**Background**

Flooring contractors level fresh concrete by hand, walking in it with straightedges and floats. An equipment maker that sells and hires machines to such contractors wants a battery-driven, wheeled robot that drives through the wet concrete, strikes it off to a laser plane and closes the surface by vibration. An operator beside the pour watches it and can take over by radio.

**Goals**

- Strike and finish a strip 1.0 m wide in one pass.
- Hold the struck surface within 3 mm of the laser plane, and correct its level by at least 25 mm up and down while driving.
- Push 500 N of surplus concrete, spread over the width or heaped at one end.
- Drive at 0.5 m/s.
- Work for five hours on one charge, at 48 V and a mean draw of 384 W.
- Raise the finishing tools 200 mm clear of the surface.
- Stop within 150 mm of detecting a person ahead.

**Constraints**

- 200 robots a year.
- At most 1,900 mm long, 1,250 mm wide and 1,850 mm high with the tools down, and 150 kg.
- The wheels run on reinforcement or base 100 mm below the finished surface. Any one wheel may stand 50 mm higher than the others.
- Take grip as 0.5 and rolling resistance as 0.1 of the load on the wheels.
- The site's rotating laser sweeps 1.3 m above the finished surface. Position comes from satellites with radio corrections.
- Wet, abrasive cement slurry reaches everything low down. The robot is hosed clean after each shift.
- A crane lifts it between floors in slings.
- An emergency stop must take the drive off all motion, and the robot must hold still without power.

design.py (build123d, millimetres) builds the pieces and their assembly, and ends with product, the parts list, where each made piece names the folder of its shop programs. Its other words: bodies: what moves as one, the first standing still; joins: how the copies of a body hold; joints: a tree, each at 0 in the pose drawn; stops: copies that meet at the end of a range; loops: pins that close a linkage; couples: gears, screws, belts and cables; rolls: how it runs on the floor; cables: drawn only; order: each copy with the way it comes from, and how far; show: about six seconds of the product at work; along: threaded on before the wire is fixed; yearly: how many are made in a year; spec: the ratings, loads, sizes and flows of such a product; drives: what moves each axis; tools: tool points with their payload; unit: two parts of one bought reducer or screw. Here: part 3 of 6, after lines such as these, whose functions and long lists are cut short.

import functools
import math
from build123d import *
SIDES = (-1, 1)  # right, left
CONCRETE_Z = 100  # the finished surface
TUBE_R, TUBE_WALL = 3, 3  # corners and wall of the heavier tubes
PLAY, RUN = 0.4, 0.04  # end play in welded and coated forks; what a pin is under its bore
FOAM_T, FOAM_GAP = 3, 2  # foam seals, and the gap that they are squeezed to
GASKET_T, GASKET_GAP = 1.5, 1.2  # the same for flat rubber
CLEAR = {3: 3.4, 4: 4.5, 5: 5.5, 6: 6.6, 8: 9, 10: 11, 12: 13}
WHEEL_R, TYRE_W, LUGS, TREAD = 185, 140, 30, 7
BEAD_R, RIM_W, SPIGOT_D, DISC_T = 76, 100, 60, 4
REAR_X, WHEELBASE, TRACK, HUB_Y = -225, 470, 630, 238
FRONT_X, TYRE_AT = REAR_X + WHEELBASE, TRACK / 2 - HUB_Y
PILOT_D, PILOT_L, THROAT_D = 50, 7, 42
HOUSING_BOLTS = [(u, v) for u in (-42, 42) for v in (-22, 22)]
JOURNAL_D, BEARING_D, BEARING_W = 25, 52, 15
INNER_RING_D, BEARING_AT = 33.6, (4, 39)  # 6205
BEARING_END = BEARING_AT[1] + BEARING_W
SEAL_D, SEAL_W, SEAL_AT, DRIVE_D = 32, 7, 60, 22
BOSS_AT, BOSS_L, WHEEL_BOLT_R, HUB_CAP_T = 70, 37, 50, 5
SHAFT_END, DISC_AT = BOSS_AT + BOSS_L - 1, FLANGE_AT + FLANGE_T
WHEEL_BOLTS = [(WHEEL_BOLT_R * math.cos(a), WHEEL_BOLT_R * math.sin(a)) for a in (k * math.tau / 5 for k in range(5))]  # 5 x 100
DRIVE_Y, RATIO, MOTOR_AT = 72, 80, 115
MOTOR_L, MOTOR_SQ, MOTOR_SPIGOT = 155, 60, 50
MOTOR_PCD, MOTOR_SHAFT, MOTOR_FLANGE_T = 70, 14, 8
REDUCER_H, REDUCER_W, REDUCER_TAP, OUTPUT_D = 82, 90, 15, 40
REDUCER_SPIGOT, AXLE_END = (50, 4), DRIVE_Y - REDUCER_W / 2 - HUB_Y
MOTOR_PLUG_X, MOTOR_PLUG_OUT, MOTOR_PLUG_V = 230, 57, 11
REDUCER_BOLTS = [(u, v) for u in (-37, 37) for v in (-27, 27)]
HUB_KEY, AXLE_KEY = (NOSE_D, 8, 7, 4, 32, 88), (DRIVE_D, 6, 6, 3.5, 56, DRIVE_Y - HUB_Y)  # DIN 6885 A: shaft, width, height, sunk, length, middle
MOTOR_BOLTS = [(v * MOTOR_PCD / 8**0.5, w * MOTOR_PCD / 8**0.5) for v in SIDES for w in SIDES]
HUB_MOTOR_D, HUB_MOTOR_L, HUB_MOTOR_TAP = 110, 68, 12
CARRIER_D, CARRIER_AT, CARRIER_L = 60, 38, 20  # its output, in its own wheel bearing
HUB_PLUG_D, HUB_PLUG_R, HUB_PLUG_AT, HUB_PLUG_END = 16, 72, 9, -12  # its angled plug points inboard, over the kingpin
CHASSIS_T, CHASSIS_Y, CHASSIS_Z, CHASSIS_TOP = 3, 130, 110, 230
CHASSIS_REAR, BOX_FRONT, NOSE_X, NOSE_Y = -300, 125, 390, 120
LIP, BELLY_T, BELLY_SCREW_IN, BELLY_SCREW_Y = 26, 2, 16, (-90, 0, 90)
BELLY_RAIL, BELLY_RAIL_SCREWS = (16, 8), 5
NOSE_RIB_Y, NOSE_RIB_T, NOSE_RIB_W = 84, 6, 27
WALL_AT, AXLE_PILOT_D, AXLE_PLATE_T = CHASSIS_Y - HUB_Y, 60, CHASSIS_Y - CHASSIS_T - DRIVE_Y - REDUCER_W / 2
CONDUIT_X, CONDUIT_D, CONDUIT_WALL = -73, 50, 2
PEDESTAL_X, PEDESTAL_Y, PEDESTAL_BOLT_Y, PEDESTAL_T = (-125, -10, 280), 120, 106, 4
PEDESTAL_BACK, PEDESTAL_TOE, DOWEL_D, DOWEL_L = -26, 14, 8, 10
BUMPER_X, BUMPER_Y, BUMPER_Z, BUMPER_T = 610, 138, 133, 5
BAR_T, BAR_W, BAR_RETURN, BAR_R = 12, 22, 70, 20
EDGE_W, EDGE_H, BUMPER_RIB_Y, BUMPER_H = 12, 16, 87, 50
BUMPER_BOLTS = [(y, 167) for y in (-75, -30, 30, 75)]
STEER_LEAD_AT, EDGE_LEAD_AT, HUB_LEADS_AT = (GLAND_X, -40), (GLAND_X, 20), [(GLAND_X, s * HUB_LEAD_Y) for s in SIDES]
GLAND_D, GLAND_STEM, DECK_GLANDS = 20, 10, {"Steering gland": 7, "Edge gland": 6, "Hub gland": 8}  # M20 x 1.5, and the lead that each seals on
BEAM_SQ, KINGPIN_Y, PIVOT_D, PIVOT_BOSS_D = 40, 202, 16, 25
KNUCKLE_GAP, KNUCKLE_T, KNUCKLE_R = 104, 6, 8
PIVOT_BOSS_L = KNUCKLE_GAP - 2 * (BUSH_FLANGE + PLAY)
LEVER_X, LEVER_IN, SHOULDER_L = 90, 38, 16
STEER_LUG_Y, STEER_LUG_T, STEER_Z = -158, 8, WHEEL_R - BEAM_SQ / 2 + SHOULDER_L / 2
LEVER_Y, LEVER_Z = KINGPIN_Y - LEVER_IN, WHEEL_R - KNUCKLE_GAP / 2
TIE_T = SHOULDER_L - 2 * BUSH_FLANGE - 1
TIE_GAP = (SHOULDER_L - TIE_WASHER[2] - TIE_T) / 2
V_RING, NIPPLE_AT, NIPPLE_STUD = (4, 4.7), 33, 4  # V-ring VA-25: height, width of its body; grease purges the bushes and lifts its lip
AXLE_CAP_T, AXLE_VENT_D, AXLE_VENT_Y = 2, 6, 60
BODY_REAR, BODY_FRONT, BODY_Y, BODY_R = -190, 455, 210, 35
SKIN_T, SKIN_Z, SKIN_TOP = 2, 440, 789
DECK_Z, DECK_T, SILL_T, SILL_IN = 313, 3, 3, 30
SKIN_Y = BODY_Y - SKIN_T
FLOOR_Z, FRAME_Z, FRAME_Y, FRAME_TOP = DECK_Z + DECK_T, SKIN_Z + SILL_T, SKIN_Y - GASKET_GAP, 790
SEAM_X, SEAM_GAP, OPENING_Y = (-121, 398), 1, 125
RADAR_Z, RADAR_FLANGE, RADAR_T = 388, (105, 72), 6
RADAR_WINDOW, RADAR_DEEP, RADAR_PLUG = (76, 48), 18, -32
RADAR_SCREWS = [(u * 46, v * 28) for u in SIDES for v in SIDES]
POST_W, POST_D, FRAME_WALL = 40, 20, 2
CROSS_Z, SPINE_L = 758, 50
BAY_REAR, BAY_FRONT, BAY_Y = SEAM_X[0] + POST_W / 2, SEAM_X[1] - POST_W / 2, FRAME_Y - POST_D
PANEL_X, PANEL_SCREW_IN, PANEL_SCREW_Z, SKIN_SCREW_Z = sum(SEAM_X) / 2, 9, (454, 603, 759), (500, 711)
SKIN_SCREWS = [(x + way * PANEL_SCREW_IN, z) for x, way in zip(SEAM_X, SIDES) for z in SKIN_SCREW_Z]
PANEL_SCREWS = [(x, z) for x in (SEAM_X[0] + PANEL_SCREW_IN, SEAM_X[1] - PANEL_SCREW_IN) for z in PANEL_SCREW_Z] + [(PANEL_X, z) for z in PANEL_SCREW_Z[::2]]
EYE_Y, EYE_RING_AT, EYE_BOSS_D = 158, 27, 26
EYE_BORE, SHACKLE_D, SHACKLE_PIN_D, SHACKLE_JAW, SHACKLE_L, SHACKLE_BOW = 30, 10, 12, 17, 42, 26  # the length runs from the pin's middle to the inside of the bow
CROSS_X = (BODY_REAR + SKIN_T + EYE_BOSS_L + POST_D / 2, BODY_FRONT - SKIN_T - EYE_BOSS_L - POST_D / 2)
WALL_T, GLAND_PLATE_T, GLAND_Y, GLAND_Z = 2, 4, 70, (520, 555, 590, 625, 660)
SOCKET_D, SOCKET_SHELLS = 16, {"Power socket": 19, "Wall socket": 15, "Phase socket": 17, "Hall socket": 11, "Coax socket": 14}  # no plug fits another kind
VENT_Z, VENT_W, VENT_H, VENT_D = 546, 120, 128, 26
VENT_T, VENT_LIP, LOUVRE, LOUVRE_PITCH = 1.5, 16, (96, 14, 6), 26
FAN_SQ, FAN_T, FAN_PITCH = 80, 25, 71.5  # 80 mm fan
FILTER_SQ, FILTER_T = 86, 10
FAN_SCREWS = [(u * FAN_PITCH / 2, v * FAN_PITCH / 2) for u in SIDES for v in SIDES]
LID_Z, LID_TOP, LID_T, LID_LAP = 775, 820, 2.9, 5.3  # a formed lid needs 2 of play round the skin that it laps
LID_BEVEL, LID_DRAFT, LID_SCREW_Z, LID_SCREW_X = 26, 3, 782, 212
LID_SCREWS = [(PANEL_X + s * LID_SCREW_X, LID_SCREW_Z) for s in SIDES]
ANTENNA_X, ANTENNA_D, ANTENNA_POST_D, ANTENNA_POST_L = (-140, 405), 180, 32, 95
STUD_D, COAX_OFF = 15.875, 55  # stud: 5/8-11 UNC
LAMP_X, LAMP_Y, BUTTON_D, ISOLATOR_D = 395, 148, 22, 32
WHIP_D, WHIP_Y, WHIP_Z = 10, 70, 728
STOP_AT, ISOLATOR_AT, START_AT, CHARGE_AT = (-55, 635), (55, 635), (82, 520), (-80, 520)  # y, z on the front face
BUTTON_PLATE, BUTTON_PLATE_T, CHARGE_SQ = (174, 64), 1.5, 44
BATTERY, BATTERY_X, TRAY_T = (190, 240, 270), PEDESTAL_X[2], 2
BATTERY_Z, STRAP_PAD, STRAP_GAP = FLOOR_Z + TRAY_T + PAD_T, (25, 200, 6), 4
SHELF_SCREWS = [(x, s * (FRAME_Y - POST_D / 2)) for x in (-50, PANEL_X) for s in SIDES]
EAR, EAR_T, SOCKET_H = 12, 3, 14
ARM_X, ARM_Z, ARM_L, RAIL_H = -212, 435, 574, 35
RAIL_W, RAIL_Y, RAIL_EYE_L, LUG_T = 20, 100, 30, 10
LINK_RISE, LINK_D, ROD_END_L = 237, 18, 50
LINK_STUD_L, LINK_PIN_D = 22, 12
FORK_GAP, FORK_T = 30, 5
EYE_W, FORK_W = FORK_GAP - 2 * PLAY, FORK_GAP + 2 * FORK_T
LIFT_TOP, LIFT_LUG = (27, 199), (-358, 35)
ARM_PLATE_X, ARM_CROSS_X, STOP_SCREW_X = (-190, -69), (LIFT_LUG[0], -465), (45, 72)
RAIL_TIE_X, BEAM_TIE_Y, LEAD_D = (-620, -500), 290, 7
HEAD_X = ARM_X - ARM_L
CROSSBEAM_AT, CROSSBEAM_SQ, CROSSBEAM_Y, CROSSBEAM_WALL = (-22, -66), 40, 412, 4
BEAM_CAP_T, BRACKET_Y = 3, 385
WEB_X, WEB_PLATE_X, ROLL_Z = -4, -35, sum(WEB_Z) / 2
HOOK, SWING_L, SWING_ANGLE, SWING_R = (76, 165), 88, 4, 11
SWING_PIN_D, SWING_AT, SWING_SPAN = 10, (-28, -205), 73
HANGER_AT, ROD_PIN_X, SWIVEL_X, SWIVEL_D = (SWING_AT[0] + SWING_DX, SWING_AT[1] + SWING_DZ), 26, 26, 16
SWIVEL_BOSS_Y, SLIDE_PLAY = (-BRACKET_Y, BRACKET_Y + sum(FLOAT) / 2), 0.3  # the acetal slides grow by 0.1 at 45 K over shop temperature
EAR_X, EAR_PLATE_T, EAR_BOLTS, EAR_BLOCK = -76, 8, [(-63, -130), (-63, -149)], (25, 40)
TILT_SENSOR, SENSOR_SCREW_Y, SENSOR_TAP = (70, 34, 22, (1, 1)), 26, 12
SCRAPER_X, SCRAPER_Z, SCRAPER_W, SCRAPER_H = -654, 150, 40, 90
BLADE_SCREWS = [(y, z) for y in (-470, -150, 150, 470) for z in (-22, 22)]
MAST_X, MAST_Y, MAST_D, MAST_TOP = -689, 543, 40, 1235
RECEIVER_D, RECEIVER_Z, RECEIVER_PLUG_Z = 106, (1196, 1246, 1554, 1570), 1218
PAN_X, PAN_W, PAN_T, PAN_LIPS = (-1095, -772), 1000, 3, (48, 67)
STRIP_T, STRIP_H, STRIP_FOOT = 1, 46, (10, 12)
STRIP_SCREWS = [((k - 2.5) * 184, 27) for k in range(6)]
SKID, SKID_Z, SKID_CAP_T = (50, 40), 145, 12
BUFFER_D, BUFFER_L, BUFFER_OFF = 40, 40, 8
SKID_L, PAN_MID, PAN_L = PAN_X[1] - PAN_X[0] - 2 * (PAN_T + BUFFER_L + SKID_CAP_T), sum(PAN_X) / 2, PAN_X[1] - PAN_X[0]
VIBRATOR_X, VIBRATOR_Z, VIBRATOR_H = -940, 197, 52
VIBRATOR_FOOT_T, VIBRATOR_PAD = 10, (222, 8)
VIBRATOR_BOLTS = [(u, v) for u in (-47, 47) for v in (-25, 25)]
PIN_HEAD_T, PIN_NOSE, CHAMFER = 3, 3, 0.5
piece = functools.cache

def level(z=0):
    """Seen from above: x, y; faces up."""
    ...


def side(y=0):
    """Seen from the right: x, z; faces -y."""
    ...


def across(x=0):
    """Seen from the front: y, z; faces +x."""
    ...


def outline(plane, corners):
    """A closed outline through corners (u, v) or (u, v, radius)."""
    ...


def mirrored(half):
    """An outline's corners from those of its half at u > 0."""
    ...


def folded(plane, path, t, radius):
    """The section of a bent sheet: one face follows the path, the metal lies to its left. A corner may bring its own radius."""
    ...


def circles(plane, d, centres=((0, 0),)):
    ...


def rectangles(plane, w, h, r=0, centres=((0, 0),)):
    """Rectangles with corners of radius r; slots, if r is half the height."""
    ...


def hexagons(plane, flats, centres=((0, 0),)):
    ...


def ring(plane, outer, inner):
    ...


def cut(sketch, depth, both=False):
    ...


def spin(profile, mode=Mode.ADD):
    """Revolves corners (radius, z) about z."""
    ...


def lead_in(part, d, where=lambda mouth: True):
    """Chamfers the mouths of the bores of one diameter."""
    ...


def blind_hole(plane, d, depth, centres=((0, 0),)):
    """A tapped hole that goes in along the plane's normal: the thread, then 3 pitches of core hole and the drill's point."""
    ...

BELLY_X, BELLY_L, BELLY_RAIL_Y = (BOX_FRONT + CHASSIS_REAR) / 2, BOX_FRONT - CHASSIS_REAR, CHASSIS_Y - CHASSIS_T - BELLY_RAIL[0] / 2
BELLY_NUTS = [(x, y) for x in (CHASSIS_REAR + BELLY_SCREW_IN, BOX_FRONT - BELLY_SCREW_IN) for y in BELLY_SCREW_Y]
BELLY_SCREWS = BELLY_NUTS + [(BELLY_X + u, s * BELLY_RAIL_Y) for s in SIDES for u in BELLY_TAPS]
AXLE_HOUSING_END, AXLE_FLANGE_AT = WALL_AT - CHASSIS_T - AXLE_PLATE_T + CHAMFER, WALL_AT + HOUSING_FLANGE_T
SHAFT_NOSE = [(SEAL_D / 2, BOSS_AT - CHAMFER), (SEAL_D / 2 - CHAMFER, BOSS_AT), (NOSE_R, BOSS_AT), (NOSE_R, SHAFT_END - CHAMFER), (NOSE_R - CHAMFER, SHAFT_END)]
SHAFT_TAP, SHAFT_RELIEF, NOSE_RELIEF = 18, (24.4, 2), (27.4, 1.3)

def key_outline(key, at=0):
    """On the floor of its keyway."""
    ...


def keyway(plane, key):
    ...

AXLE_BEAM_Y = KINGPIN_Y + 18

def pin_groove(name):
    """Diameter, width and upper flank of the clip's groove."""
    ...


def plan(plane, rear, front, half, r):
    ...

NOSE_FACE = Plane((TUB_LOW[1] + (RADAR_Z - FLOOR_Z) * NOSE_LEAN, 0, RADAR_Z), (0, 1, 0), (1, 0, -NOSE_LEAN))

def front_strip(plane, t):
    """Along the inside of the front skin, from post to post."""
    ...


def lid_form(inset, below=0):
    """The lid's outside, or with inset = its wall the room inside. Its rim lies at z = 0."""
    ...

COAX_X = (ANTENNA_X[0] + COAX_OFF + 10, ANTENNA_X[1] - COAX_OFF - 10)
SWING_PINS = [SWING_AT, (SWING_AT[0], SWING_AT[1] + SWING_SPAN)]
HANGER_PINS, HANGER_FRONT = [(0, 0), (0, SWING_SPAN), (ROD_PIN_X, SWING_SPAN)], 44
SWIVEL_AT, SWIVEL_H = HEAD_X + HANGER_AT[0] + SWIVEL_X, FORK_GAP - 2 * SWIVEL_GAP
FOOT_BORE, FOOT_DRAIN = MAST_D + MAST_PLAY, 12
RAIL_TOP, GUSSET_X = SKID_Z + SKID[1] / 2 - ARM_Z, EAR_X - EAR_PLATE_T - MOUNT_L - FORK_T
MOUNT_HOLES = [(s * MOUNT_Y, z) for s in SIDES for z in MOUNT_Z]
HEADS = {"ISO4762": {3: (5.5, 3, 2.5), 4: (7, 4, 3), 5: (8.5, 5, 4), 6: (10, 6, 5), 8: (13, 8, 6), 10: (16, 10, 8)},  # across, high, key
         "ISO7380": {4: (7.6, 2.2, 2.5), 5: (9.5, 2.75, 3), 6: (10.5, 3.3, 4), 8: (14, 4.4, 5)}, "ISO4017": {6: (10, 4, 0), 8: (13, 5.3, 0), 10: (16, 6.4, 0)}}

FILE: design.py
@piece
def make_end_cap():
    """Shuts the pocket of a swivel boss."""
    r = THROAT_D / 2
    with BuildPart() as part:
        spin([(0, 0), (r, 0), (r, PILOT_L), (r - 2, PILOT_L), (r - 2, 2), (0, 2)])
    return part.part


@piece
def make_lid_seal():
    """Stuck inside the lid's skirt; the skin squeezes it by a third."""
    low, high = LID_SCREW_Z - LID_Z - 5, 10
    with BuildPart() as part:
        for inset, mode in ((LID_T, Mode.ADD), (LID_T + FOAM_T, Mode.SUBTRACT)):
            grow = LID_LAP - inset - low * math.tan(math.radians(LID_DRAFT))
            extrude(plan(level(low), BODY_REAR - grow, BODY_FRONT + grow, BODY_Y + grow, BODY_R + grow), high, taper=LID_DRAFT, mode=mode)
        cut(circles(side(), CLEAR[4] + 0.5, [(x, z - LID_Z) for x, z in LID_SCREWS]), BODY_Y + LID_LAP, both=True)
    return part.part


@piece
def make_bulkhead_seal():
    """A strip across the inside of the lid."""
    with BuildPart() as part:
        extrude(rectangles(level(FRAME_TOP - LID_Z), 10, 2 * (BODY_Y + LID_LAP), 0, [(BAY_REAR + WALL_T / 2, 0)]), LID_TOP - FRAME_TOP)
        add(lid_form(LID_T), mode=Mode.INTERSECT)
        add(lid_form(LID_T + FOAM_T), mode=Mode.SUBTRACT)
    return part.part


@piece
def make_sill_seal():
    """Stuck along the foot of the front skin; the sills squeeze it by a third"""
    with BuildPart() as part:
        extrude(front_strip(level(SKIN_Z), FOAM_T), 10)
    return part.part


@piece
def make_hood_seal():
    """Stuck on the side panel; the hood's roof squeezes it by a third"""
    with BuildPart() as part:
        extrude(rectangles(level(), VENT_W, 6, 0, [(0, (VENT_H - VENT_T) / 2)]), FOAM_T)
    return part.part


@piece
def make_strap_pad():
    with BuildPart() as part:
        extrude(rectangles(level(), *STRAP_PAD[:2]), -STRAP_PAD[2])
    return part.part


SHOULDER_SCREWS = {10: (8, 13, 16, 7, 5), 8: (6, 11, 13, 5.5, 4)}  # ISO 7379 by shoulder: thread, its length, head, its height, key


@piece
def make_shoulder_screw(d, length):
    """The shoulder stands on z = 0."""
    m, stud, wide, high, key = SHOULDER_SCREWS[d]
    with BuildPart() as part:
        spin([(0, -stud), (m / 2, -stud), (m / 2, 0), (d / 2 - 0.015, 0), (d / 2 - 0.015, length), (wide / 2, length), (wide / 2, length + high), (0, length + high)])
        cut(hexagons(level(length + high), key), -0.6 * high)
    return part.part


@piece
def make_dowel():
    """A spring pin, drawn closed; its top is the origin."""
    r = DOWEL_D / 2 + 0.03
    with BuildPart() as part:
        spin([(2.5, 0), (r - 0.7, 0), (r, -1.2), (r, 1.2 - DOWEL_L), (r - 0.7, -DOWEL_L), (2.5, -DOWEL_L)])
    return part.part


WALL_PLUGS = (25, -26)  # how far the outer and the inner plug stand from a wall socket's flange


@piece
def make_wall_socket(name):
    """A keyed feed-through with its O-ring and a lead's plug on each side, drawn as one"""
    (out, inner), r, plug = WALL_PLUGS, SOCKET_D / 2, SOCKET_SHELLS[name] / 2
    with BuildPart() as part:
        extrude(hexagons(level(), 20), 4)
        spin([(0, inner), (plug - 3, inner), (plug - 3, -9), (r, -9), (r, 4), (plug, 4), (plug, out - 7), (plug - 3, out), (0, out)])
    return part.part


@piece
def make_gland(name):
    """It opens to take a lead with its plug on. Body, washer, insert and dome nut are drawn as one"""
    with BuildPart() as part:
        extrude(hexagons(level(), 24), 5)
        extrude(hexagons(level(9), 24), 10)
        spin([(0, -GLAND_STEM), (GLAND_D / 2, -GLAND_STEM), (GLAND_D / 2, 19), (11.5, 19), (11.5, 26, 6), (0, 26)])
        cut(circles(level(), DECK_GLANDS[name]), 26, both=True)
    return part.part


@piece
def make_blanking_plug():
    """A blind grommet: its barb snaps behind the tube's wall"""
    r = AXLE_VENT_D / 2 + 0.1
    with BuildPart() as part:
        spin([(0, -6), (r - 0.6, -6), (r + 0.5, -TUBE_WALL), (r, -TUBE_WALL), (r, 0), (r + 2, 0), (r + 2, 1.5, 1), (0, 1.5)])
    return part.part


@piece
def make_grommet(hole, bore, wall):
    with BuildPart() as part:
        spin([(bore / 2, -wall - 2), (hole / 2 + 2, -wall - 2), (hole / 2 + 2, -wall), (hole / 2, -wall), (hole / 2, 0), (hole / 2 + 2, 0), (hole / 2 + 2, 2),
              (bore / 2, 2)])
    return part.part

# Bought units
@piece
def make_tyre():
    w, r = TYRE_W / 2, WHEEL_R
    outside = [(BEAD_R, RIM_W / 2), (BEAD_R + 11, RIM_W / 2), (108, w, 40), (r - 8, w, 42), (r, 14, 60), (r, 0)]
    inside = [(r - 14, 0), (r - 20, w - 7, 36), (110, w - 7, 34), (BEAD_R + 12, RIM_W / 2 - 8), (BEAD_R, RIM_W / 2 - 8)]
    flip = lambda corners: [(p[0], -p[1], *p[2:]) for p in reversed(corners)]
    with BuildPart() as part:
        spin(outside[:-1] + flip(outside[:-1]) + flip(inside[1:]) + inside[1:])
        for s in SIDES:
            cut(ring(level(s * 16), 2 * r + 2, 2 * (r - TREAD)), s * 6)
        groove = [(r + 2, 4), (r + 2, w + 2), (r - 44, w + 2), (r - 22, w - 19), (r - TREAD - 2, 26), (r - TREAD - 1, 4)]
        cutters = [Solid.extrude(outline(side(5), corners).face(), (0, -10, 0)) for corners in (groove, flip(groove))]
        add([Rot(0, 0, (k + n / 2) * 360 / LUGS) * cutter for n, cutter in enumerate(cutters) for k in range(LUGS)], mode=Mode.SUBTRACT, clean=False)
    return part.part


@piece
def make_rim():
    """Two pressed halves, welded back to back."""
    w, disc = RIM_W / 2, DISC_AT - TYRE_AT
    half = lambda s, z: [(BEAD_R - 10, z), (BEAD_R - 3, z + s * 14, 6), (BEAD_R - 2, s * (w + 2), 4), (BEAD_R + 7, s * (w + 2)), (BEAD_R + 10, s * (w + 5)),
                         (BEAD_R + 10, s * w), (BEAD_R, s * w)]
    with BuildPart() as part:
        spin([(SPIGOT_D / 2 + 0.2, disc + DISC_T), *half(1, disc + DISC_T), *half(-1, disc)[::-1], (SPIGOT_D / 2 + 0.2, disc)])
        cut(circles(level(disc), CLEAR[10], WHEEL_BOLTS), DISC_T)
    return part.part


GEAR_CASE, CROWN_D, PINION_AT = (-45, 55), 66, OUTPUT_D / 2 + 1.5


@piece
def make_reducer_case():
    """The output lies along z and the input along x."""
    with BuildPart() as part:
        extrude(plan(level(), *GEAR_CASE, REDUCER_H / 2, 4), REDUCER_W / 2, both=True)
        extrude(rectangles(across(GEAR_CASE[1]), MOTOR_SQ + 2, MOTOR_SQ + 2, 3), MOTOR_AT - GEAR_CASE[1])
        extrude(circles(level(REDUCER_W / 2), REDUCER_SPIGOT[0] - 0.03), REDUCER_SPIGOT[1])
        cut(circles(level(), OUTPUT_D + 0.06), REDUCER_W, both=True)
        cut(circles(level(-27.1), CROWN_D + 1), 10.2)
        cut(circles(across(), 28.06), MOTOR_AT)
        cut(circles(across(GEAR_CASE[1] + 4.9), 47), 20.2)
        cut(circles(across(MOTOR_AT), MOTOR_SPIGOT + 0.04), -4)
        cut(circles(across(MOTOR_AT), 5, MOTOR_BOLTS), -12)
        cut(circles(level(REDUCER_W / 2), 8, REDUCER_BOLTS), -REDUCER_TAP)
    return part.part


@piece
def make_reducer_output():
    with BuildPart() as part:
        extrude(circles(level(), OUTPUT_D), REDUCER_W / 2 + 1, both=True)
        extrude(circles(level(-27), CROWN_D), 10)
        cut(circles(level(), DRIVE_D), REDUCER_W, both=True)
        lead_in(part, DRIVE_D)
        cut(keyway(level(), AXLE_KEY), REDUCER_W, both=True)
    return part.part


@piece
def make_reducer_input():
    with BuildPart() as part:
        extrude(circles(across(PINION_AT), 28), MOTOR_AT - 5 - PINION_AT)
        extrude(circles(across(GEAR_CASE[1] + 5), 46), 20)
        cut(circles(across(MOTOR_AT), MOTOR_SHAFT), -32)
        cut(rectangles(across(MOTOR_AT), 5, 5, 0, [(MOTOR_SHAFT / 2 - 0.5, 0)]), -32)
    return part.part


ROTOR = [(22, 70, 32), (100, 12, 44), (126, 4, 36)]  # magnets, brake disc, encoder disc: from the flange, length, diameter


@piece
def make_travel_motor():
    with BuildPart() as part:
        extrude(rectangles(across(MOTOR_AT), MOTOR_SQ, MOTOR_SQ, 3), MOTOR_L)
        extrude(circles(across(MOTOR_AT), MOTOR_SPIGOT), -3)
        cut(rectangles(across(MOTOR_AT + MOTOR_FLANGE_T), 12, 12, 0, MOTOR_BOLTS), MOTOR_L)
        cut(circles(across(MOTOR_AT), CLEAR[5], MOTOR_BOLTS), MOTOR_FLANGE_T)
        extrude(rectangles(level(-MOTOR_SQ / 2), 24, 13, 2, [(MOTOR_PLUG_X + 12, s * MOTOR_PLUG_V) for s in SIDES]), MOTOR_SQ / 2 - MOTOR_PLUG_OUT - 7)
        cut(circles(across(MOTOR_AT - 3), MOTOR_SHAFT + 0.06), MOTOR_L - 12)
        for at, length, d in ROTOR:
            cut(circles(across(MOTOR_AT + at - 0.1), d + 1), length + 0.2)
    return part.part


@piece
def make_travel_rotor():
    with BuildPart() as part:
        extrude(circles(across(MOTOR_AT - 30), MOTOR_SHAFT), MOTOR_L + 12)
        extrude(rectangles(across(MOTOR_AT - 6), 5, 5, 0, [(MOTOR_SHAFT / 2 - 0.5, 0)]), -22)
        for at, length, d in ROTOR:
            extrude(circles(across(MOTOR_AT + at), d), length)
    return part.part


@piece
def make_hub_motor():
    """The case, with its pilot for the knuckle and its keyed plug toward +y. Motor, brake, encoder, gears, bearing and seal are inside"""
    r, pilot, plug = HUB_MOTOR_D / 2, PILOT_D / 2 - 0.1, HUB_PLUG_D / 2
    with BuildPart() as part:
        spin([(0, -PILOT_L), (pilot - CHAMFER, -PILOT_L), (pilot, CHAMFER - PILOT_L), (pilot, 0), (r - CHAMFER, 0), (r, CHAMFER), (r, HUB_MOTOR_L, 4),
              (0, HUB_MOTOR_L)])
        extrude(rectangles(side(), HUB_PLUG_D, HUB_PLUG_D, 2, [(0, HUB_PLUG_AT)]), -HUB_PLUG_R - plug)
        extrude(circles(level(HUB_PLUG_END), HUB_PLUG_D - 2, [(0, HUB_PLUG_R)]), HUB_PLUG_AT - HUB_PLUG_END)
        cut(circles(level(CARRIER_AT - 0.1), CARRIER_D + RUN), CARRIER_L + 0.2)
        cut(circles(level(CARRIER_AT), SEAL_D + RUN), HUB_MOTOR_L)
        cut(circles(level(), 6, HOUSING_BOLTS), HUB_MOTOR_TAP)
    return part.part


@piece
def make_hub_motor_output():
    """Its shaft end takes the same key, wheel hub and cap as a rear axle"""
    with BuildPart() as part:
        spin([(0, CARRIER_AT), (CARRIER_D / 2, CARRIER_AT), (CARRIER_D / 2, CARRIER_AT + CARRIER_L), (SEAL_D / 2, CARRIER_AT + CARRIER_L), *SHAFT_NOSE,
              (0, SHAFT_END)])
        blind_hole(Plane((0, 0, SHAFT_END), z_dir=(0, 0, -1)), 8, SHAFT_TAP)
        cut(key_outline(HUB_KEY, HUB_KEY[-1]), HUB_KEY[2])
    return part.part


# Electric cylinders lie along x from the eye of the case
CYLINDERS = {  # eye to eye as drawn, travel in and out, end of the case, tube, rod, pin, width of the eyes, length of the motor
    "Lift": (math.dist(LIFT_TOP, LIFT_LUG), (-92, 26), 292, 36, 20, LINK_PIN_D, EYE_W, 112),
    "Height": (math.dist(HOOK, (HANGER_AT[0] + ROD_PIN_X, HANGER_AT[1] + SWING_SPAN)), (-47, 53), 208, 38, 20, SWING_PIN_D, EYE_W, 108),
    "Steering": (KINGPIN_Y - STEER_LUG_Y, (-31, 38), 296, 40, 14, SWING_PIN_D, SHOULDER_L - PLAY, 0),
}
MOTOR_OFF, GEARBOX = 43, (20, 46)
IN_LINE_L, WIPER_L = 160, 10  # an in-line unit has its driver, encoder, brake, motor and thrust bearing behind the rod's room
BAND_X, BAND_W = 170, 14  # the band that holds the lift cylinder's limit switches


def rod_room(kind):
    """Where the room for the rod begins."""
    return GEARBOX[1] if CYLINDERS[kind][7] else GEARBOX[0] + IN_LINE_L


@piece
def make_cylinder_case(kind):
    length, travel, end, tube, rod, pin, wide, motor = CYLINDERS[kind]
    with BuildPart() as part:
        extrude(outline(level(), [(GEARBOX[0], -pin), (GEARBOX[0], pin), (-pin, pin, pin), (-pin, -pin, pin)]), wide / 2, both=True)
        extrude(rectangles(across(GEARBOX[0]), tube, tube, 11), end - GEARBOX[0] - (0 if motor else WIPER_L))
        if kind == "Lift":
            cut(rectangles(across(GEARBOX[1]), 4, 4, 0, [(0, s * tube / 2) for s in SIDES] + [(tube / 2, 0)]), end - GEARBOX[1] - WIPER_L)  # switch grooves
            extrude(rectangles(across(BAND_X), tube + 4, tube + 4, 13), BAND_W)
            extrude(rectangles(across(BAND_X - 6), 8, 12, 2, [(tube / 2 + 4, 0)]), BAND_W + 12)
        if motor:
            extrude(rectangles(across(GEARBOX[0]), MOTOR_OFF + tube + 3, tube + 3, 12, [(-MOTOR_OFF / 2 - 1, 0)]), GEARBOX[1] - GEARBOX[0])
            extrude(circles(across(GEARBOX[1]), tube + 1, [(-MOTOR_OFF, 0)]), motor)
            extrude(circles(across(GEARBOX[1] + motor), 14, [(-MOTOR_OFF, 0)]), 10)  # plug
        else:
            extrude(circles(across(end), rod + 12), -WIPER_L)  # scraper ring and wiper
            extrude(circles(level(), 14, [(cylinder_plug(kind)[0], 0)]), tube / 2 + 6)
        cut(circles(across(end), rod + 0.1), rod_room(kind) - end)
        cut(circles(level(), pin + 0.04), wide, both=True)
        lead_in(part, pin + 0.04)
    return part.part


def cylinder_plug(kind):
    tube, motor = CYLINDERS[kind][3], CYLINDERS[kind][7]
    return (GEARBOX[1] + motor + 10, -MOTOR_OFF, 0) if motor else (STEER_LEAD_AT[1] - STEER_LUG_Y, 0, tube / 2 + 6)


@piece
def make_cylinder_rod(kind):
    length, travel, end, tube, rod, pin, wide, motor = CYLINDERS[kind]
    with BuildPart() as part:
        extrude(circles(across(rod_room(kind) - travel[0] + 1), rod), length - rod_room(kind) + travel[0] - 15)
        extrude(outline(level(), [(length - 14, 9), (length - 14, -9), (length + 11, -12, 11), (length + 11, 12, 11)]), wide / 2, both=True)
        cut(circles(level(), pin + 0.04, [(length, 0)]), wide, both=True)
        lead_in(part, pin + 0.04)
    return part.part


ROD_END_TAP, MOUNT_STUD, MOUNT_TAP, KNOB_STUD = 22, 23, 12, 25
LOCK_WASHER = {6: (10.8, 6.5, 1.8), 8: (13.5, 8.7, 2.5)}  # a glued pair of wedge-locking washers: outside, bore, thickness


BALL_D = 22.2


@piece
def make_rod_end():
    """ISO 12240-4, female M12; the shank lies along x."""
    with BuildPart() as part:
        extrude(circles(level(), 32), 6, both=True)
        extrude(circles(across(13), 17), ROD_END_L - 13)
        extrude(hexagons(across(ROD_END_L), 19), -7)
        Sphere(BALL_D / 2 + 0.02, mode=Mode.SUBTRACT)
        cut(circles(across(ROD_END_L), 12), -ROD_END_TAP)
    return part.part


@piece
def make_rod_end_ball():
    """With its two spacers."""
    with BuildPart() as part:
        Sphere(BALL_D / 2)
        extrude(circles(level(), 15.4), EYE_W / 2, both=True)
        cut(circles(level(), LINK_PIN_D + 0.02), EYE_W, both=True)
    return part.part


@piece
def make_mount(d, length, second):
    """A bonded rubber mount along z, with an M8 stud below and a stud or a tapped hole above."""
    with BuildPart() as part:
        extrude(circles(level(), d), length)
        extrude(circles(level(), 8), -MOUNT_STUD)
        extrude(circles(level(length), 8), MOUNT_STUD) if second == "stud" else cut(circles(level(length), 8), -MOUNT_TAP)
    return part.part


VIBRATOR_W, VIBRATOR_D, VIBRATOR_CAP = 88, 68, (62, 42)


@piece
def make_vibrator_body():
    with BuildPart() as part:
        extrude(circles(side(), VIBRATOR_D), VIBRATOR_W / 2, both=True)
        extrude(outline(side(), mirrored([(58, -VIBRATOR_H), (58, VIBRATOR_FOOT_T - VIBRATOR_H, 3), (36, VIBRATOR_FOOT_T - VIBRATOR_H, 3), (24, -10)])),
                36, both=True)
        extrude(circles(side(), 10, [(u * 25, v * 25) for u in SIDES for v in SIDES]), VIBRATOR_W / 2, both=True)
        extrude(rectangles(across(28), 36, 30, 4, [(0, 6)]), 18)  # terminal box
        cut(circles(level(-VIBRATOR_H), CLEAR[6], VIBRATOR_BOLTS), VIBRATOR_FOOT_T)
        cut(circles(side(), 12.06), VIBRATOR_W, both=True)
        cut(circles(side(), 33), 25.1, both=True)
    return part.part


@piece
def make_vibrator_cap():
    r, deep = VIBRATOR_CAP[0] / 2, VIBRATOR_CAP[1]
    with BuildPart() as part:
        spin([(r, 0), (r, deep, 6), (0, deep), (0, deep - 1.5), (r - 1.5, deep - 1.5, 4.5), (r - 1.5, 0)])
    return part.part


@piece
def make_vibrator_rotor():
    """Two eccentrics of 0.36 kg at 7.4 mm give 0.53 kN at 3,000 rpm."""
    with BuildPart() as part:
        extrude(circles(side(), 12), VIBRATOR_W / 2 + 35, both=True)
        extrude(circles(side(), 32), 25, both=True)
        for s in SIDES:
            extrude(outline(side(s * (VIBRATOR_W / 2 + 3)), mirrored([(27, -27, 27), (27, 0), (8, 11, 6)])), -s * 30)
    return part.part


RECEIVER_H = [z - RECEIVER_Z[0] for z in RECEIVER_Z]
PLUG_H, PLUG_OUT, LEVER_BOSS = RECEIVER_PLUG_Z - RECEIVER_Z[0], RECEIVER_D / 2 + 36, 9


@piece
def make_receiver_base():
    with BuildPart() as part:
        spin([(FOOT_BORE / 2, -13), (28, -13), (28, 0), (RECEIVER_D / 2 - 1, 0, 3), (RECEIVER_D / 2 - 1, RECEIVER_H[1]), (0, RECEIVER_H[1]),
              (0, MAST_TOP - RECEIVER_Z[0]), (FOOT_BORE / 2, MAST_TOP - RECEIVER_Z[0])])
        extrude(circles(across(RECEIVER_D / 2 - 6), 26, [(0, PLUG_H)]), 24)
        extrude(circles(across(RECEIVER_D / 2), 16, [(0, PLUG_H)]), PLUG_OUT - RECEIVER_D / 2)
        extrude(circles(across(6 - RECEIVER_D / 2), 36, [(0, PLUG_H)]), -6 - LEVER_BOSS, taper=30)
        cut(circles(across(), 8, [(0, PLUG_H)]), -RECEIVER_D)
    return part.part


@piece
def make_receiver_cells():
    with BuildPart() as part:
        extrude(rectangles(level(RECEIVER_H[1]), 48, 48, 6), RECEIVER_H[2] - RECEIVER_H[1])
    return part.part


@piece
def make_receiver_window():
    with BuildPart() as part:
        extrude(ring(level(RECEIVER_H[1]), RECEIVER_D, RECEIVER_D - 8), RECEIVER_H[2] - RECEIVER_H[1])
    return part.part


@piece
def make_receiver_cap():
    with BuildPart() as part:
        spin([(0, RECEIVER_H[2]), (RECEIVER_D / 2 + 1, RECEIVER_H[2]), (RECEIVER_D / 2 + 1, RECEIVER_H[3] - 2, 5), (0, RECEIVER_H[3])])
    return part.part


@piece
def make_clamp_lever():
    """Its tip is the origin."""
    with BuildPart() as part:
        extrude(circles(level(), 8), 54)
        extrude(circles(level(54), 18), 26)
        extrude(outline(side(), [(0, 68), (0, 80), (24, 86, 10), (62, 91, 3), (62, 84, 3), (22, 75, 10)]), 5, both=True)
    return part.part


@piece
def make_star_knob():
    """DIN 6336, 32."""
    with BuildPart() as part:
        extrude(circles(level(), 6), -KNOB_STUD)
        extrude(circles(level(), 14), 12)
        extrude(circles(level(12), 32), 9)
        cut(circles(level(12), 9, [(17 * math.cos(k * math.tau / 7), 17 * math.sin(k * math.tau / 7)) for k in range(7)]), 9)
    return part.part


@piece
def make_lifting_eye():
    """A swivelling eye bolt M12: its ring turns toward the pull. Ring and bolt are drawn as one"""
    with BuildPart() as part:
        spin([(0, -20.5), (6, -20.5), (6, 0), (15, 0), (15, 6), (9, 11), (0, 11)])
        with Locations(Plane((0, 0, EYE_RING_AT), (1, 0, 0), (0, 1, 0))):
            Torus(EYE_BORE / 2 + 6, 6)
    return part.part


SHACKLE_W = SHACKLE_JAW + 2 * SHACKLE_D


@piece
def make_shackle():
    """Its pin lies along z, and its bow toward x."""
    leg, r = (SHACKLE_JAW + SHACKLE_D) / 2, (SHACKLE_BOW + SHACKLE_D) / 2
    crown = SHACKLE_L + SHACKLE_D / 2
    neck = crown - r - math.sqrt(r**2 - leg**2)
    with BuildPart() as part:
        with BuildLine(side()) as bow:
            ThreePointArc((neck, -leg), (crown, 0), (neck, leg))
        sweep(circles(Plane(bow.line @ 0, z_dir=bow.line % 0), SHACKLE_D), bow.line)
        for s in SIDES:
            extrude(outline(level(s * SHACKLE_JAW / 2), [(-12, -12, 12), (12, -12, 12), (neck + 6, -SHACKLE_D / 2 - 1, 3), (neck + 6, SHACKLE_D / 2 + 1, 3),
                                                         (12, 12, 12), (-12, 12, 12)]), s * SHACKLE_D)
        cut(circles(level(), SHACKLE_PIN_D), -SHACKLE_W)
        cut(circles(level(), SHACKLE_PIN_D + 0.5), SHACKLE_W)
    return part.part


@piece
def make_shackle_pin():
    with BuildPart() as part:
        extrude(circles(level(), SHACKLE_PIN_D), SHACKLE_W / 2, both=True)
        extrude(circles(level(SHACKLE_W / 2), 17), 3)
        extrude(outline(side(3), mirrored([(7, SHACKLE_W / 2 + 3), (7, SHACKLE_W / 2 + 17, 7)])), 6)
        cut(circles(side(), 4, [(0, SHACKLE_W / 2 + 10)]), 3, both=True)
    return part.part


ANTENNA_RIM, ANTENNA_TOP = 42, 71


@piece
def make_antenna_base():
    r = ANTENNA_D / 2
    with BuildPart() as part:
        spin([(STUD_D / 2, 0), (24, 0), (62, 14, 40), (r - 3, ANTENNA_RIM - 6), (r - 3, ANTENNA_RIM), (0, ANTENNA_RIM), (0, 22), (STUD_D / 2, 22)])
        extrude(circles(level(15), 14, [(COAX_OFF - 13, 0)]), -27)  # TNC plug
    return part.part


@piece
def make_antenna_dome():
    r = ANTENNA_D / 2
    with BuildPart() as part:
        spin([(0, ANTENNA_RIM), (r, ANTENNA_RIM), (r, ANTENNA_RIM + 7, 4), (r - 36, ANTENNA_TOP, 100), (0, ANTENNA_TOP)])
    return part.part


STEM_L = {WHIP_D: 14, BUTTON_D: 24, ISOLATOR_D: 24}
FITTINGS = {  # what stands on the panel, and the diameter of the threaded stem behind it
    "Lamp": ([(31, 0), (31, 14), (30, 14), (30, 46, 29), (0, 46)], BUTTON_D),
    "Stop button": ([(30, 0), (30, 2), (14, 2), (14, 18), (20, 18), (20, 32, 9), (0, 34)], BUTTON_D),
    "Start button": ([(14, 0), (14, 3, 1), (9, 3), (9, 5), (0, 5)], BUTTON_D),
    "Isolator": ([(30, 0), (30, 6, 2), (16, 6), (13, 30, 4), (0, 30)], ISOLATOR_D),
    "Charging socket": ([(19, 0), (19, 18, 3), (0, 18)], ISOLATOR_D),
    "Radio whip": ([(7, 0), (7, 16), (5, 20), (3.5, 62, 3), (0, 62)], WHIP_D),
}


@piece
def make_fitting(name):
    """Each is one solid, its moving knob included, without its sealing ring and its contact block"""
    profile, stem = FITTINGS[name]
    with BuildPart() as part:
        spin([(0, -STEM_L[stem]), (stem / 2, -STEM_L[stem]), (stem / 2, 0), *profile])
        if name == "Charging socket":
            extrude(rectangles(level(), CHARGE_SQ, CHARGE_SQ, 4), 12)
    return part.part


@piece
def make_fan():
    """Frame and hub, without the impeller"""
    with BuildPart() as part:
        extrude(rectangles(level(), FAN_SQ, FAN_SQ, 4), FAN_T)
        cut(ring(level(), FAN_SQ - 4, 34), FAN_T)
        for angle in (45, 135):
            extrude(rectangles(level(FAN_T - 3).rotated((0, 0, angle)), FAN_SQ, 4), 3)
        cut(circles(level(), CLEAR[4], FAN_SCREWS), FAN_T)
    return part.part


@piece
def make_fan_filter():
    """Seals round the panel's hole, under the hood; its slats shed water outward. Without its gasket and pleated mat"""
    with BuildPart() as part:
        extrude(rectangles(level(), FILTER_SQ, FILTER_SQ, 4), FILTER_T)
        for y in range(-24, 30, 12):
            cut(outline(across(), [(y, 0), (y + 8, 0), (y, FILTER_T), (y - 8, FILTER_T)]), 30, both=True)
        cut(circles(level(), CLEAR[4], FAN_SCREWS), FILTER_T)
    return part.part


@piece
def make_safety_radar():
    """Its flange lies on z = 0. With its lead's plug, and without its gasket"""
    with BuildPart() as part:
        extrude(rectangles(level(), *RADAR_FLANGE, 9), RADAR_T)
        extrude(rectangles(level(RADAR_T), *RADAR_WINDOW, 6), 3, taper=20)
        extrude(rectangles(level(), *(size - 1 for size in RADAR_WINDOW), 6), -RADAR_DEEP)
        extrude(circles(level(), 14), RADAR_PLUG)
        cut(circles(level(), CLEAR[4], RADAR_SCREWS), RADAR_T)
    return part.part


def sockets(length, width, high, count):
    along, wide = count
    return [((k + 0.5 - along / 2) * length / along, (j + 0.5 - wide / 2) * width / wide) for j in range(wide) for k in range(along)]


@piece
def make_unit(length, width, high, count):
    """A cased electric unit with two ears, and keyed plugs on its top."""
    with BuildPart() as part:
        extrude(rectangles(level(), length, width, 3), high)
        extrude(rectangles(level(), length + 2 * EAR, width - 8, 2), EAR_T)
        cut(circles(level(), CLEAR[4], [(s * (length + EAR) / 2, 0) for s in SIDES]), EAR_T)
        extrude(rectangles(level(high), 13, 13, 2, sockets(length, width, high, count)), SOCKET_H)
    return part.part


@piece
def make_tilt_sensor():
    """It is screwed on from below, through the crossbeam."""
    length, width, high, count = TILT_SENSOR
    with BuildPart() as part:
        extrude(rectangles(level(), length, width, 3), high)
        extrude(rectangles(level(high), 13, 13, 2), SOCKET_H)
        cut(circles(level(), 4, [(s * SENSOR_SCREW_Y, 0) for s in SIDES]), SENSOR_TAP)
    return part.part


BATTERY_PLUGS = [(-65, 45), (-65, 0), (-65, -45), (60, -80), (65, -35)]  # plus, data, minus, charge, pilot


@piece
def make_battery():
    with BuildPart() as part:
        extrude(rectangles(level(), *BATTERY[:2], 6), BATTERY[2])
        fillet(part.edges().group_by(Axis.Z)[-1], 3)
        extrude(rectangles(level(BATTERY[2]), 22, 22, 3, BATTERY_PLUGS), SOCKET_H)
        for s in SIDES:  # handles
            extrude(folded(across(s * 39), [(-54, BATTERY[2]), (-54, BATTERY[2] + 28), (54, BATTERY[2] + 28), (54, BATTERY[2])], 7, 8), 6, both=True)
    return part.part


@piece
def make_cable_saddle():
    with BuildPart() as part:
        extrude(folded(across(), [(-16, 0), (-4.5, 0), (-4.5, 9), (4.5, 9), (4.5, 0), (16, 0)], 1, 1), 6, both=True)
        cut(circles(level(), CLEAR[4], [(0, -11), (0, 11)]), 1)
    return part.part


@piece
def make_tie(wide, high):
    """Drawn tight round a tube and the leads that lie on it."""
    with BuildPart() as part:
        extrude(rectangles(level(), wide + 2.4, high + LEAD_D + 2.4, 2.2), 2.4, both=True)
        cut(rectangles(level(), wide, high + LEAD_D, 1), 2.4, both=True)
    return part.part


# Places
X, Y, Z = Vector(1, 0, 0), Vector(0, 1, 0), Vector(0, 0, 1)


def aim(point, way, x=None):
    """A place whose z points along way."""
    return Location(Plane(tuple(point), x or (Y if abs(Vector(way).X) > 0.9 else X), way))


def upright(x, y, z, t=0):
    """A plate that is drawn in x and z, and lies from y to y + t."""
    return aim((x, y + t, z), -Y)


def pair(x, z, inner, t, middle=0):
    """Two such plates with a gap of twice inner between them."""
    return [upright(x, middle - inner - t, z, t), upright(x, middle + inner, z, t)]


def toward(a, b, y=0):
    """From the pin a to the pin b, both given in x and z; the piece's z is the pins' axis."""
    way = Vector(b[0] - a[0], 0, b[1] - a[1]).normalized()
    return aim((a[0], y, a[1]), Y if way.X < -0.5 else -Y, way)


def on(frames, z=0, spots=((0, 0),), flip=False):
    """Places at spots on the level z of each frame."""
    return [f * Location((u, v, z), (180 * flip, 0, 0)) for f in frames for u, v in spots]


def both_ends(frames, z):
    """Places at z below and above each frame, facing away from it."""
    return [p for f in frames for s in SIDES for p in on([f], s * z, flip=s < 0)]


def arm(u, v):
    return ARM_X + u, ARM_Z + v


def head(u, v):
    return HEAD_X + u, ARM_Z + v


def at_y(point, y):
    return point[0], y, point[1]


HUBS = [aim((x, s * HUB_Y, WHEEL_R), Y * s) for x in (REAR_X, FRONT_X) for s in SIDES]
DRIVES = [aim((REAR_X, s * DRIVE_Y, WHEEL_R), Y * s) for s in SIDES]
HUB_MOTORS = [aim((FRONT_X, s * HUB_Y, WHEEL_R), Y * s, X * -s) for s in SIDES]
PIVOTS = [aim((FRONT_X, 0, WHEEL_R), X), *(aim((FRONT_X, s * KINGPIN_Y, WHEEL_R), Z, Y * -s) for s in SIDES)]
PANELS = [aim((PANEL_X, s * SKIN_Y, VENT_Z), Y * s, X * -s) for s in SIDES]
TIE_ENDS = [Pos(FRONT_X - LEVER_X, s * LEVER_Y, LEVER_Z + TIE_GAP + TIE_T / 2) for s in SIDES]
STEER_ENDS = [(FRONT_X + LEVER_X, y, STEER_Z) for y in (STEER_LUG_Y, KINGPIN_Y)]
SHOULDERS = on(TIE_ENDS, -TIE_GAP - TIE_T / 2) + on([aim(STEER_ENDS[0], Z), aim(STEER_ENDS[1], -Z)], -SHOULDER_L / 2)
DECK_BOLTS = [[Pos(x, s * PEDESTAL_BOLT_Y, FLOOR_Z) for s in SIDES] for x in PEDESTAL_X]
SKIN_SPOTS = [aim((x, s * FRAME_Y, z), Y * s) for s in SIDES for x, z in SKIN_SCREWS]
PANEL_SPOTS = on(PANELS, -GASKET_GAP, [(x - PANEL_X, z - VENT_Z) for x, z in PANEL_SCREWS])
LID_SPOTS = [aim((x, s * FRAME_Y, z), Y * s) for s in SIDES for x, z in LID_SCREWS]
TRAY_SPOTS = [Pos(x, y, FRAME_TOP) for x, y in SHELF_SCREWS]
BLADE_SPOTS = [aim((SCRAPER_X + SCRAPER_W / 2, y, SCRAPER_Z + z), X) for y, z in BLADE_SCREWS]
EYES = [aim((x, s * EYE_Y, CROSS_Z), X * way) for x, way in ((BODY_REAR, -1), (BODY_FRONT, 1)) for s in SIDES]
ANTENNAS = [Location((x, 0, LID_TOP), (0, 0, 180 * k)) for k, x in enumerate(ANTENNA_X)]
SOCKET_AT = [aim((BAY_REAR - GLAND_PLATE_T, s * GLAND_Y, z), -X) for s in SIDES for z in GLAND_Z]
LID_SOCKETS, GLANDS = [Pos(x, 0, LID_TOP) for x in COAX_X], [Pos(*at, FLOOR_Z) for at in (STEER_LEAD_AT, EDGE_LEAD_AT, *HUB_LEADS_AT)]
SHACKLES = [aim(f.position + X * way * EYE_RING_AT + up * (EYE_BORE - SHACKLE_PIN_D) / 2, Y * s, up)
            for k, f in enumerate(EYES) for s, way, up in [(SIDES[k % 2], SIDES[k // 2], ((Z - X).normalized(), -Z)[k // 2])]]
RADAR = Location(NOSE_FACE)
LINK_ENDS = [arm(0, LINK_RISE), head(0, LINK_RISE)]
LINK_WAYS = [aim(at_y(LINK_ENDS[0], 0), -X), aim(at_y(LINK_ENDS[1], 0), X)]
STOP_SPACERS = [aim((HEAD_X + x, s * (RAIL_Y + RAIL_W / 2 - FRAME_WALL), ARM_Z), Y * -s) for s in SIDES for x in STOP_SCREW_X]
HANGER = head(*HANGER_AT)
HANGER_POINTS = [(HANGER[0] + u, HANGER[1] + v) for u, v in HANGER_PINS]
SWINGS = [toward(head(*SWING_PINS[k]), HANGER_POINTS[k], s * BRACKET_Y) for s in SIDES for k in (0, 1)]
HEIGHTS = [aim(at_y(head(*HOOK), s * BRACKET_Y), Y, Vector(HANGER_POINTS[2][0] - head(*HOOK)[0], 0, HANGER_POINTS[2][1] - head(*HOOK)[1]).normalized())
           for s in SIDES]
LIFT = toward(arm(*LIFT_TOP), arm(*LIFT_LUG))
MASTS = [aim((MAST_X, s * MAST_Y, 0), Z, X * s) for s in SIDES]
RECEIVERS = [Pos(MAST_X, s * MAST_Y, RECEIVER_Z[0]) for s in SIDES]
MOUNTS = [aim((HEAD_X + GUSSET_X + FORK_T, s * BRACKET_Y + y, ARM_Z + z), X) for s in SIDES for y, z in MOUNT_HOLES]
RAIL_ENDS = [aim((PAN_MID + end * SKID_L / 2, s * BRACKET_Y, SKID_Z), X * end) for s in SIDES for end in SIDES]
PAN_FACES = [f * Pos(0, BUFFER_OFF, SKID_CAP_T + BUFFER_L + PAN_T + t) for f, t in zip(RAIL_ENDS, (STRIP_T, 0) * 2)]
STRIP_SPOTS = [aim((PAN_X[0], y, CONCRETE_Z + z), -X) for y, z in STRIP_SCREWS]
VIBRATOR = Pos(VIBRATOR_X, 0, VIBRATOR_Z)
TILT = Location(at_y(head(CROSSBEAM_AT[0], CROSSBEAM_AT[1] + CROSSBEAM_SQ / 2), 0), (0, 0, 90))
ROLL_AXIS = aim((HEAD_X, 0, ARM_Z + ROLL_Z), X)

ROD_ENDS = [toward(*LINK_ENDS), toward(*LINK_ENDS[::-1])]
SWIVELS = [aim((SWIVEL_AT, s * BRACKET_Y, SCRAPER_Z), X, Z) for s in SIDES]
SWIVEL_AXES = [Pos(SWIVEL_AT, s * BRACKET_Y, SCRAPER_Z) for s in SIDES]
SWIVEL_BOSSES = [aim((SCRAPER_X - SCRAPER_W / 2, y, SCRAPER_Z), X) for y in SWIVEL_BOSS_Y]
EAR_FACES = [aim(at_y(head(*p), s * (BRACKET_Y + FORK_W / 2)), Y * s) for s in SIDES for p in EAR_BOLTS]
WASHERS = {6: (12, 6.4, 1.6), 8: (16, 8.4, 1.6)}  # ISO 7089
BELLY_Z = CHASSIS_Z - GASKET_GAP - BELLY_T
LID_SKIRT = BODY_Y + LID_LAP - (LID_SCREW_Z - LID_Z - HEADS["ISO7380"][4][0] / 2) * math.tan(math.radians(LID_DRAFT))
FITTING_AT = {"Lamp": [Pos(LAMP_X, s * LAMP_Y, LID_TOP) for s in SIDES], "Radio whip": [aim((BODY_REAR, s * WHIP_Y, WHIP_Z), -X) for s in SIDES],
              **{name: [aim((BODY_FRONT + BUTTON_PLATE_T, *spot), X)] for name, spot in (("Stop button", STOP_AT), ("Isolator", ISOLATOR_AT))},
              **{name: [aim((BODY_FRONT, *spot), X)] for name, spot in (("Start button", START_AT), ("Charging socket", CHARGE_AT))}}
PIN_AT = {"Kingpin": on(PIVOTS, KNUCKLE_GAP / 2 + KNUCKLE_T),
          "Link pin": [aim(at_y(p, -FORK_W / 2), -Y) for p in (arm(*LIFT_TOP), *LINK_ENDS)],
          "Float pin": [aim(at_y(arm(*LIFT_LUG), -FORK_W / 2), -Y)],
          "Swing pin": [*(aim(at_y(p, s * (BRACKET_Y + FORK_W / 2)), Y * s, Z * way) for s in SIDES for p,
                          way in ((head(*SWING_PINS[0]), 1), (head(*SWING_PINS[1]), 1), (head(*HOOK), -1), (HANGER_POINTS[0], 1), (HANGER_POINTS[1], -1),
                                  (HANGER_POINTS[2], -1))), *on(SWIVEL_AXES, FORK_W / 2)]}
CLIP_AT = {name: on(places, pin_groove(name)[2] - pin_groove(name)[1] + 0.02) for name, places in PIN_AT.items()}

AT = {
    "Chassis": [Pos()],
    "Chassis end": [Pos(CHASSIS_REAR, 0, CHASSIS_Z), Location((BOX_FRONT, 0, CHASSIS_Z), (0, 0, 180))],
    "Pedestal": [Pos(x, 0, CHASSIS_TOP) for x in PEDESTAL_X],
    "Conduit": [Pos(CONDUIT_X, 0, CHASSIS_TOP)],
    "Conduit seal": [Pos(CONDUIT_X, 0, DECK_Z - FOAM_T)],
    "Axle plate": pair(REAR_X, WHEEL_R, DRIVE_Y + REDUCER_W / 2, AXLE_PLATE_T),
    "Belly rail": [Pos(BELLY_X, s * BELLY_RAIL_Y, CHASSIS_Z + BELLY_RAIL[1] / 2) for s in SIDES],
    "Axle hanger": [aim((FRONT_X + x, 0, WHEEL_R), X) for x in (-KNUCKLE_GAP / 2 - KNUCKLE_T, KNUCKLE_GAP / 2)],
    "Nose rib": pair(0, 0, NOSE_RIB_Y, NOSE_RIB_T),
    "Belly nut": [Pos(x, y, CHASSIS_Z + CHASSIS_T) for x, y in BELLY_NUTS],
    "Belly plate": [Pos(0, 0, BELLY_Z)],
    "Belly gasket": [Pos(0, 0, BELLY_Z + BELLY_T)],
    "Belly screw": [aim((x, y, BELLY_Z), -Z) for x, y in BELLY_SCREWS],
    "Front bracket": [Pos(NOSE_X, 0, BUMPER_Z)],
    "Front rib": pair(NOSE_X, BUMPER_Z, BUMPER_RIB_Y, BUMPER_T),
    "Front bar": [Pos(BUMPER_X, 0, BUMPER_Z + BUMPER_T)],
    "Safety edge": [Pos(BUMPER_X, 0, BUMPER_Z + BUMPER_T + BAR_T / 2)],
    "Bracket screw": [aim((NOSE_X + BUMPER_T, y, z), X) for y, z in BUMPER_BOLTS],
    "Bracket nut": [aim((NOSE_X - CHASSIS_T, y, z), -X) for y, z in BUMPER_BOLTS],
    **{name: DRIVES for name in ("Reducer case", "Reducer input", "Reducer output", "Travel motor", "Travel rotor")},
    "Motor screw": [f * aim((MOTOR_AT + MOTOR_FLANGE_T, v, w), X) for f in DRIVES for v, w in MOTOR_BOLTS],
    "Reducer screw": on(HUBS[:2], AXLE_FLANGE_AT, REDUCER_BOLTS),
    "Axle housing": HUBS[:2],
    "Bearing outer ring": [p for f in HUBS[:2] for z in BEARING_AT for p in on([f], z)],
    "Bearing inner ring": [p for f in HUBS[:2] for z in BEARING_AT for p in on([f], z)],
    **{name: on(HUBS[:2], BEARING_AT[0] + BEARING_W) for name in ("Bearing spacer", "Inner spacer")},
    "Bore circlip": on(HUBS[:2], BEARING_END),
    "Hub seal": on(HUBS[:2], SEAL_AT),
    "Axle shaft": HUBS[:2],
    "Shaft circlip": on(HUBS[:2], BEARING_AT[0] - 1.25),
    "Hub motor": HUB_MOTORS,
    "Hub motor output": HUBS[2:],
    "Hub key": on(HUBS, HUB_KEY[-1]),
    "Axle key": on(HUBS[:2], AXLE_KEY[-1]),
    "Wheel hub": HUBS,
    "Hub cap": on(HUBS, BOSS_AT + BOSS_L),
    "Cap screw": on(HUBS, BOSS_AT + BOSS_L + HUB_CAP_T),
    "Housing screw": on(HUB_MOTORS, -KNUCKLE_T, HOUSING_BOLTS, flip=True),
    "Rim": on(HUBS, TYRE_AT),
    "Tyre": on(HUBS, TYRE_AT),
    "Wheel bolt": on(HUBS, DISC_AT + DISC_T, WHEEL_BOLTS),
    "Axle beam": [Pos(FRONT_X, 0, WHEEL_R)],
    "Pivot boss": PIVOTS,
    "Steering lug": [Pos(FRONT_X, STEER_LUG_Y, STEER_Z - SHOULDER_L / 2)],
    "Steering lever": [Pos(FRONT_X, KINGPIN_Y, STEER_Z + SHOULDER_L / 2)],
    **{name: both_ends(PIVOTS, PIVOT_BOSS_L / 2) for name in ("Axle bush", "Pivot seal")},
    "Grease nipple": [f * aim((PIVOT_BOSS_D / 2 - 0.1, 0, NIPPLE_AT), X) for f in PIVOTS],
    "Axle cap": [aim((FRONT_X, s * AXLE_BEAM_Y, WHEEL_R), Y * s) for s in SIDES],
    "Axle plug": [Pos(FRONT_X, AXLE_VENT_Y, WHEEL_R + BEAM_SQ / 2)],
    **{name: [aim((FRONT_X, s * KINGPIN_Y, WHEEL_R), Z, X * s)] for s, name in zip(SIDES, ("Right knuckle", "Left knuckle"))},
    "Tie rod": [Pos(FRONT_X - LEVER_X, 0, TIE_ENDS[0].position.Z)],
    "Tie bush": both_ends(TIE_ENDS, TIE_T / 2),
    "Tie seal": both_ends(TIE_ENDS, (TIE_T + TIE_GAP) / 2),
    "Tie washer": on(TIE_ENDS, TIE_T / 2 + TIE_GAP),
    "Shoulder screw": SHOULDERS,
    "Shoulder nut": [p for f, t in zip(SHOULDERS, (KNUCKLE_T, KNUCKLE_T, STEER_LUG_T, STEER_LUG_T)) for p in on([f], -t, flip=True)],
    **{name: [aim(STEER_ENDS[0], Z, Y)] for name in ("Steering case", "Steering rod")},
    **PIN_AT,
    **{name + " clip": places for name, places in CLIP_AT.items()},
    "Deck": [Pos(0, 0, DECK_Z)],
    "Tub": [Pos()],
    "Tub nose": [Pos()],
    "Sill": [aim((0, 0, SKIN_Z + SILL_T / 2), Z * -s) for s in SIDES],
    "Post": [aim((x, s * (FRAME_Y - POST_D / 2), FRAME_Z), Z, X * -s) for x in SEAM_X for s in SIDES],
    "Top rail": [aim((PANEL_X, s * (FRAME_Y - POST_D / 2), FRAME_TOP - POST_W / 2), Z, X * -s) for s in SIDES],
    "Bottom rail": [aim((PANEL_X, s * (FRAME_Y - POST_D / 2), FRAME_Z + POST_D / 2), Z, X * -s) for s in SIDES],
    "Cross rail": [Pos(x, 0, CROSS_Z) for x in CROSS_X],
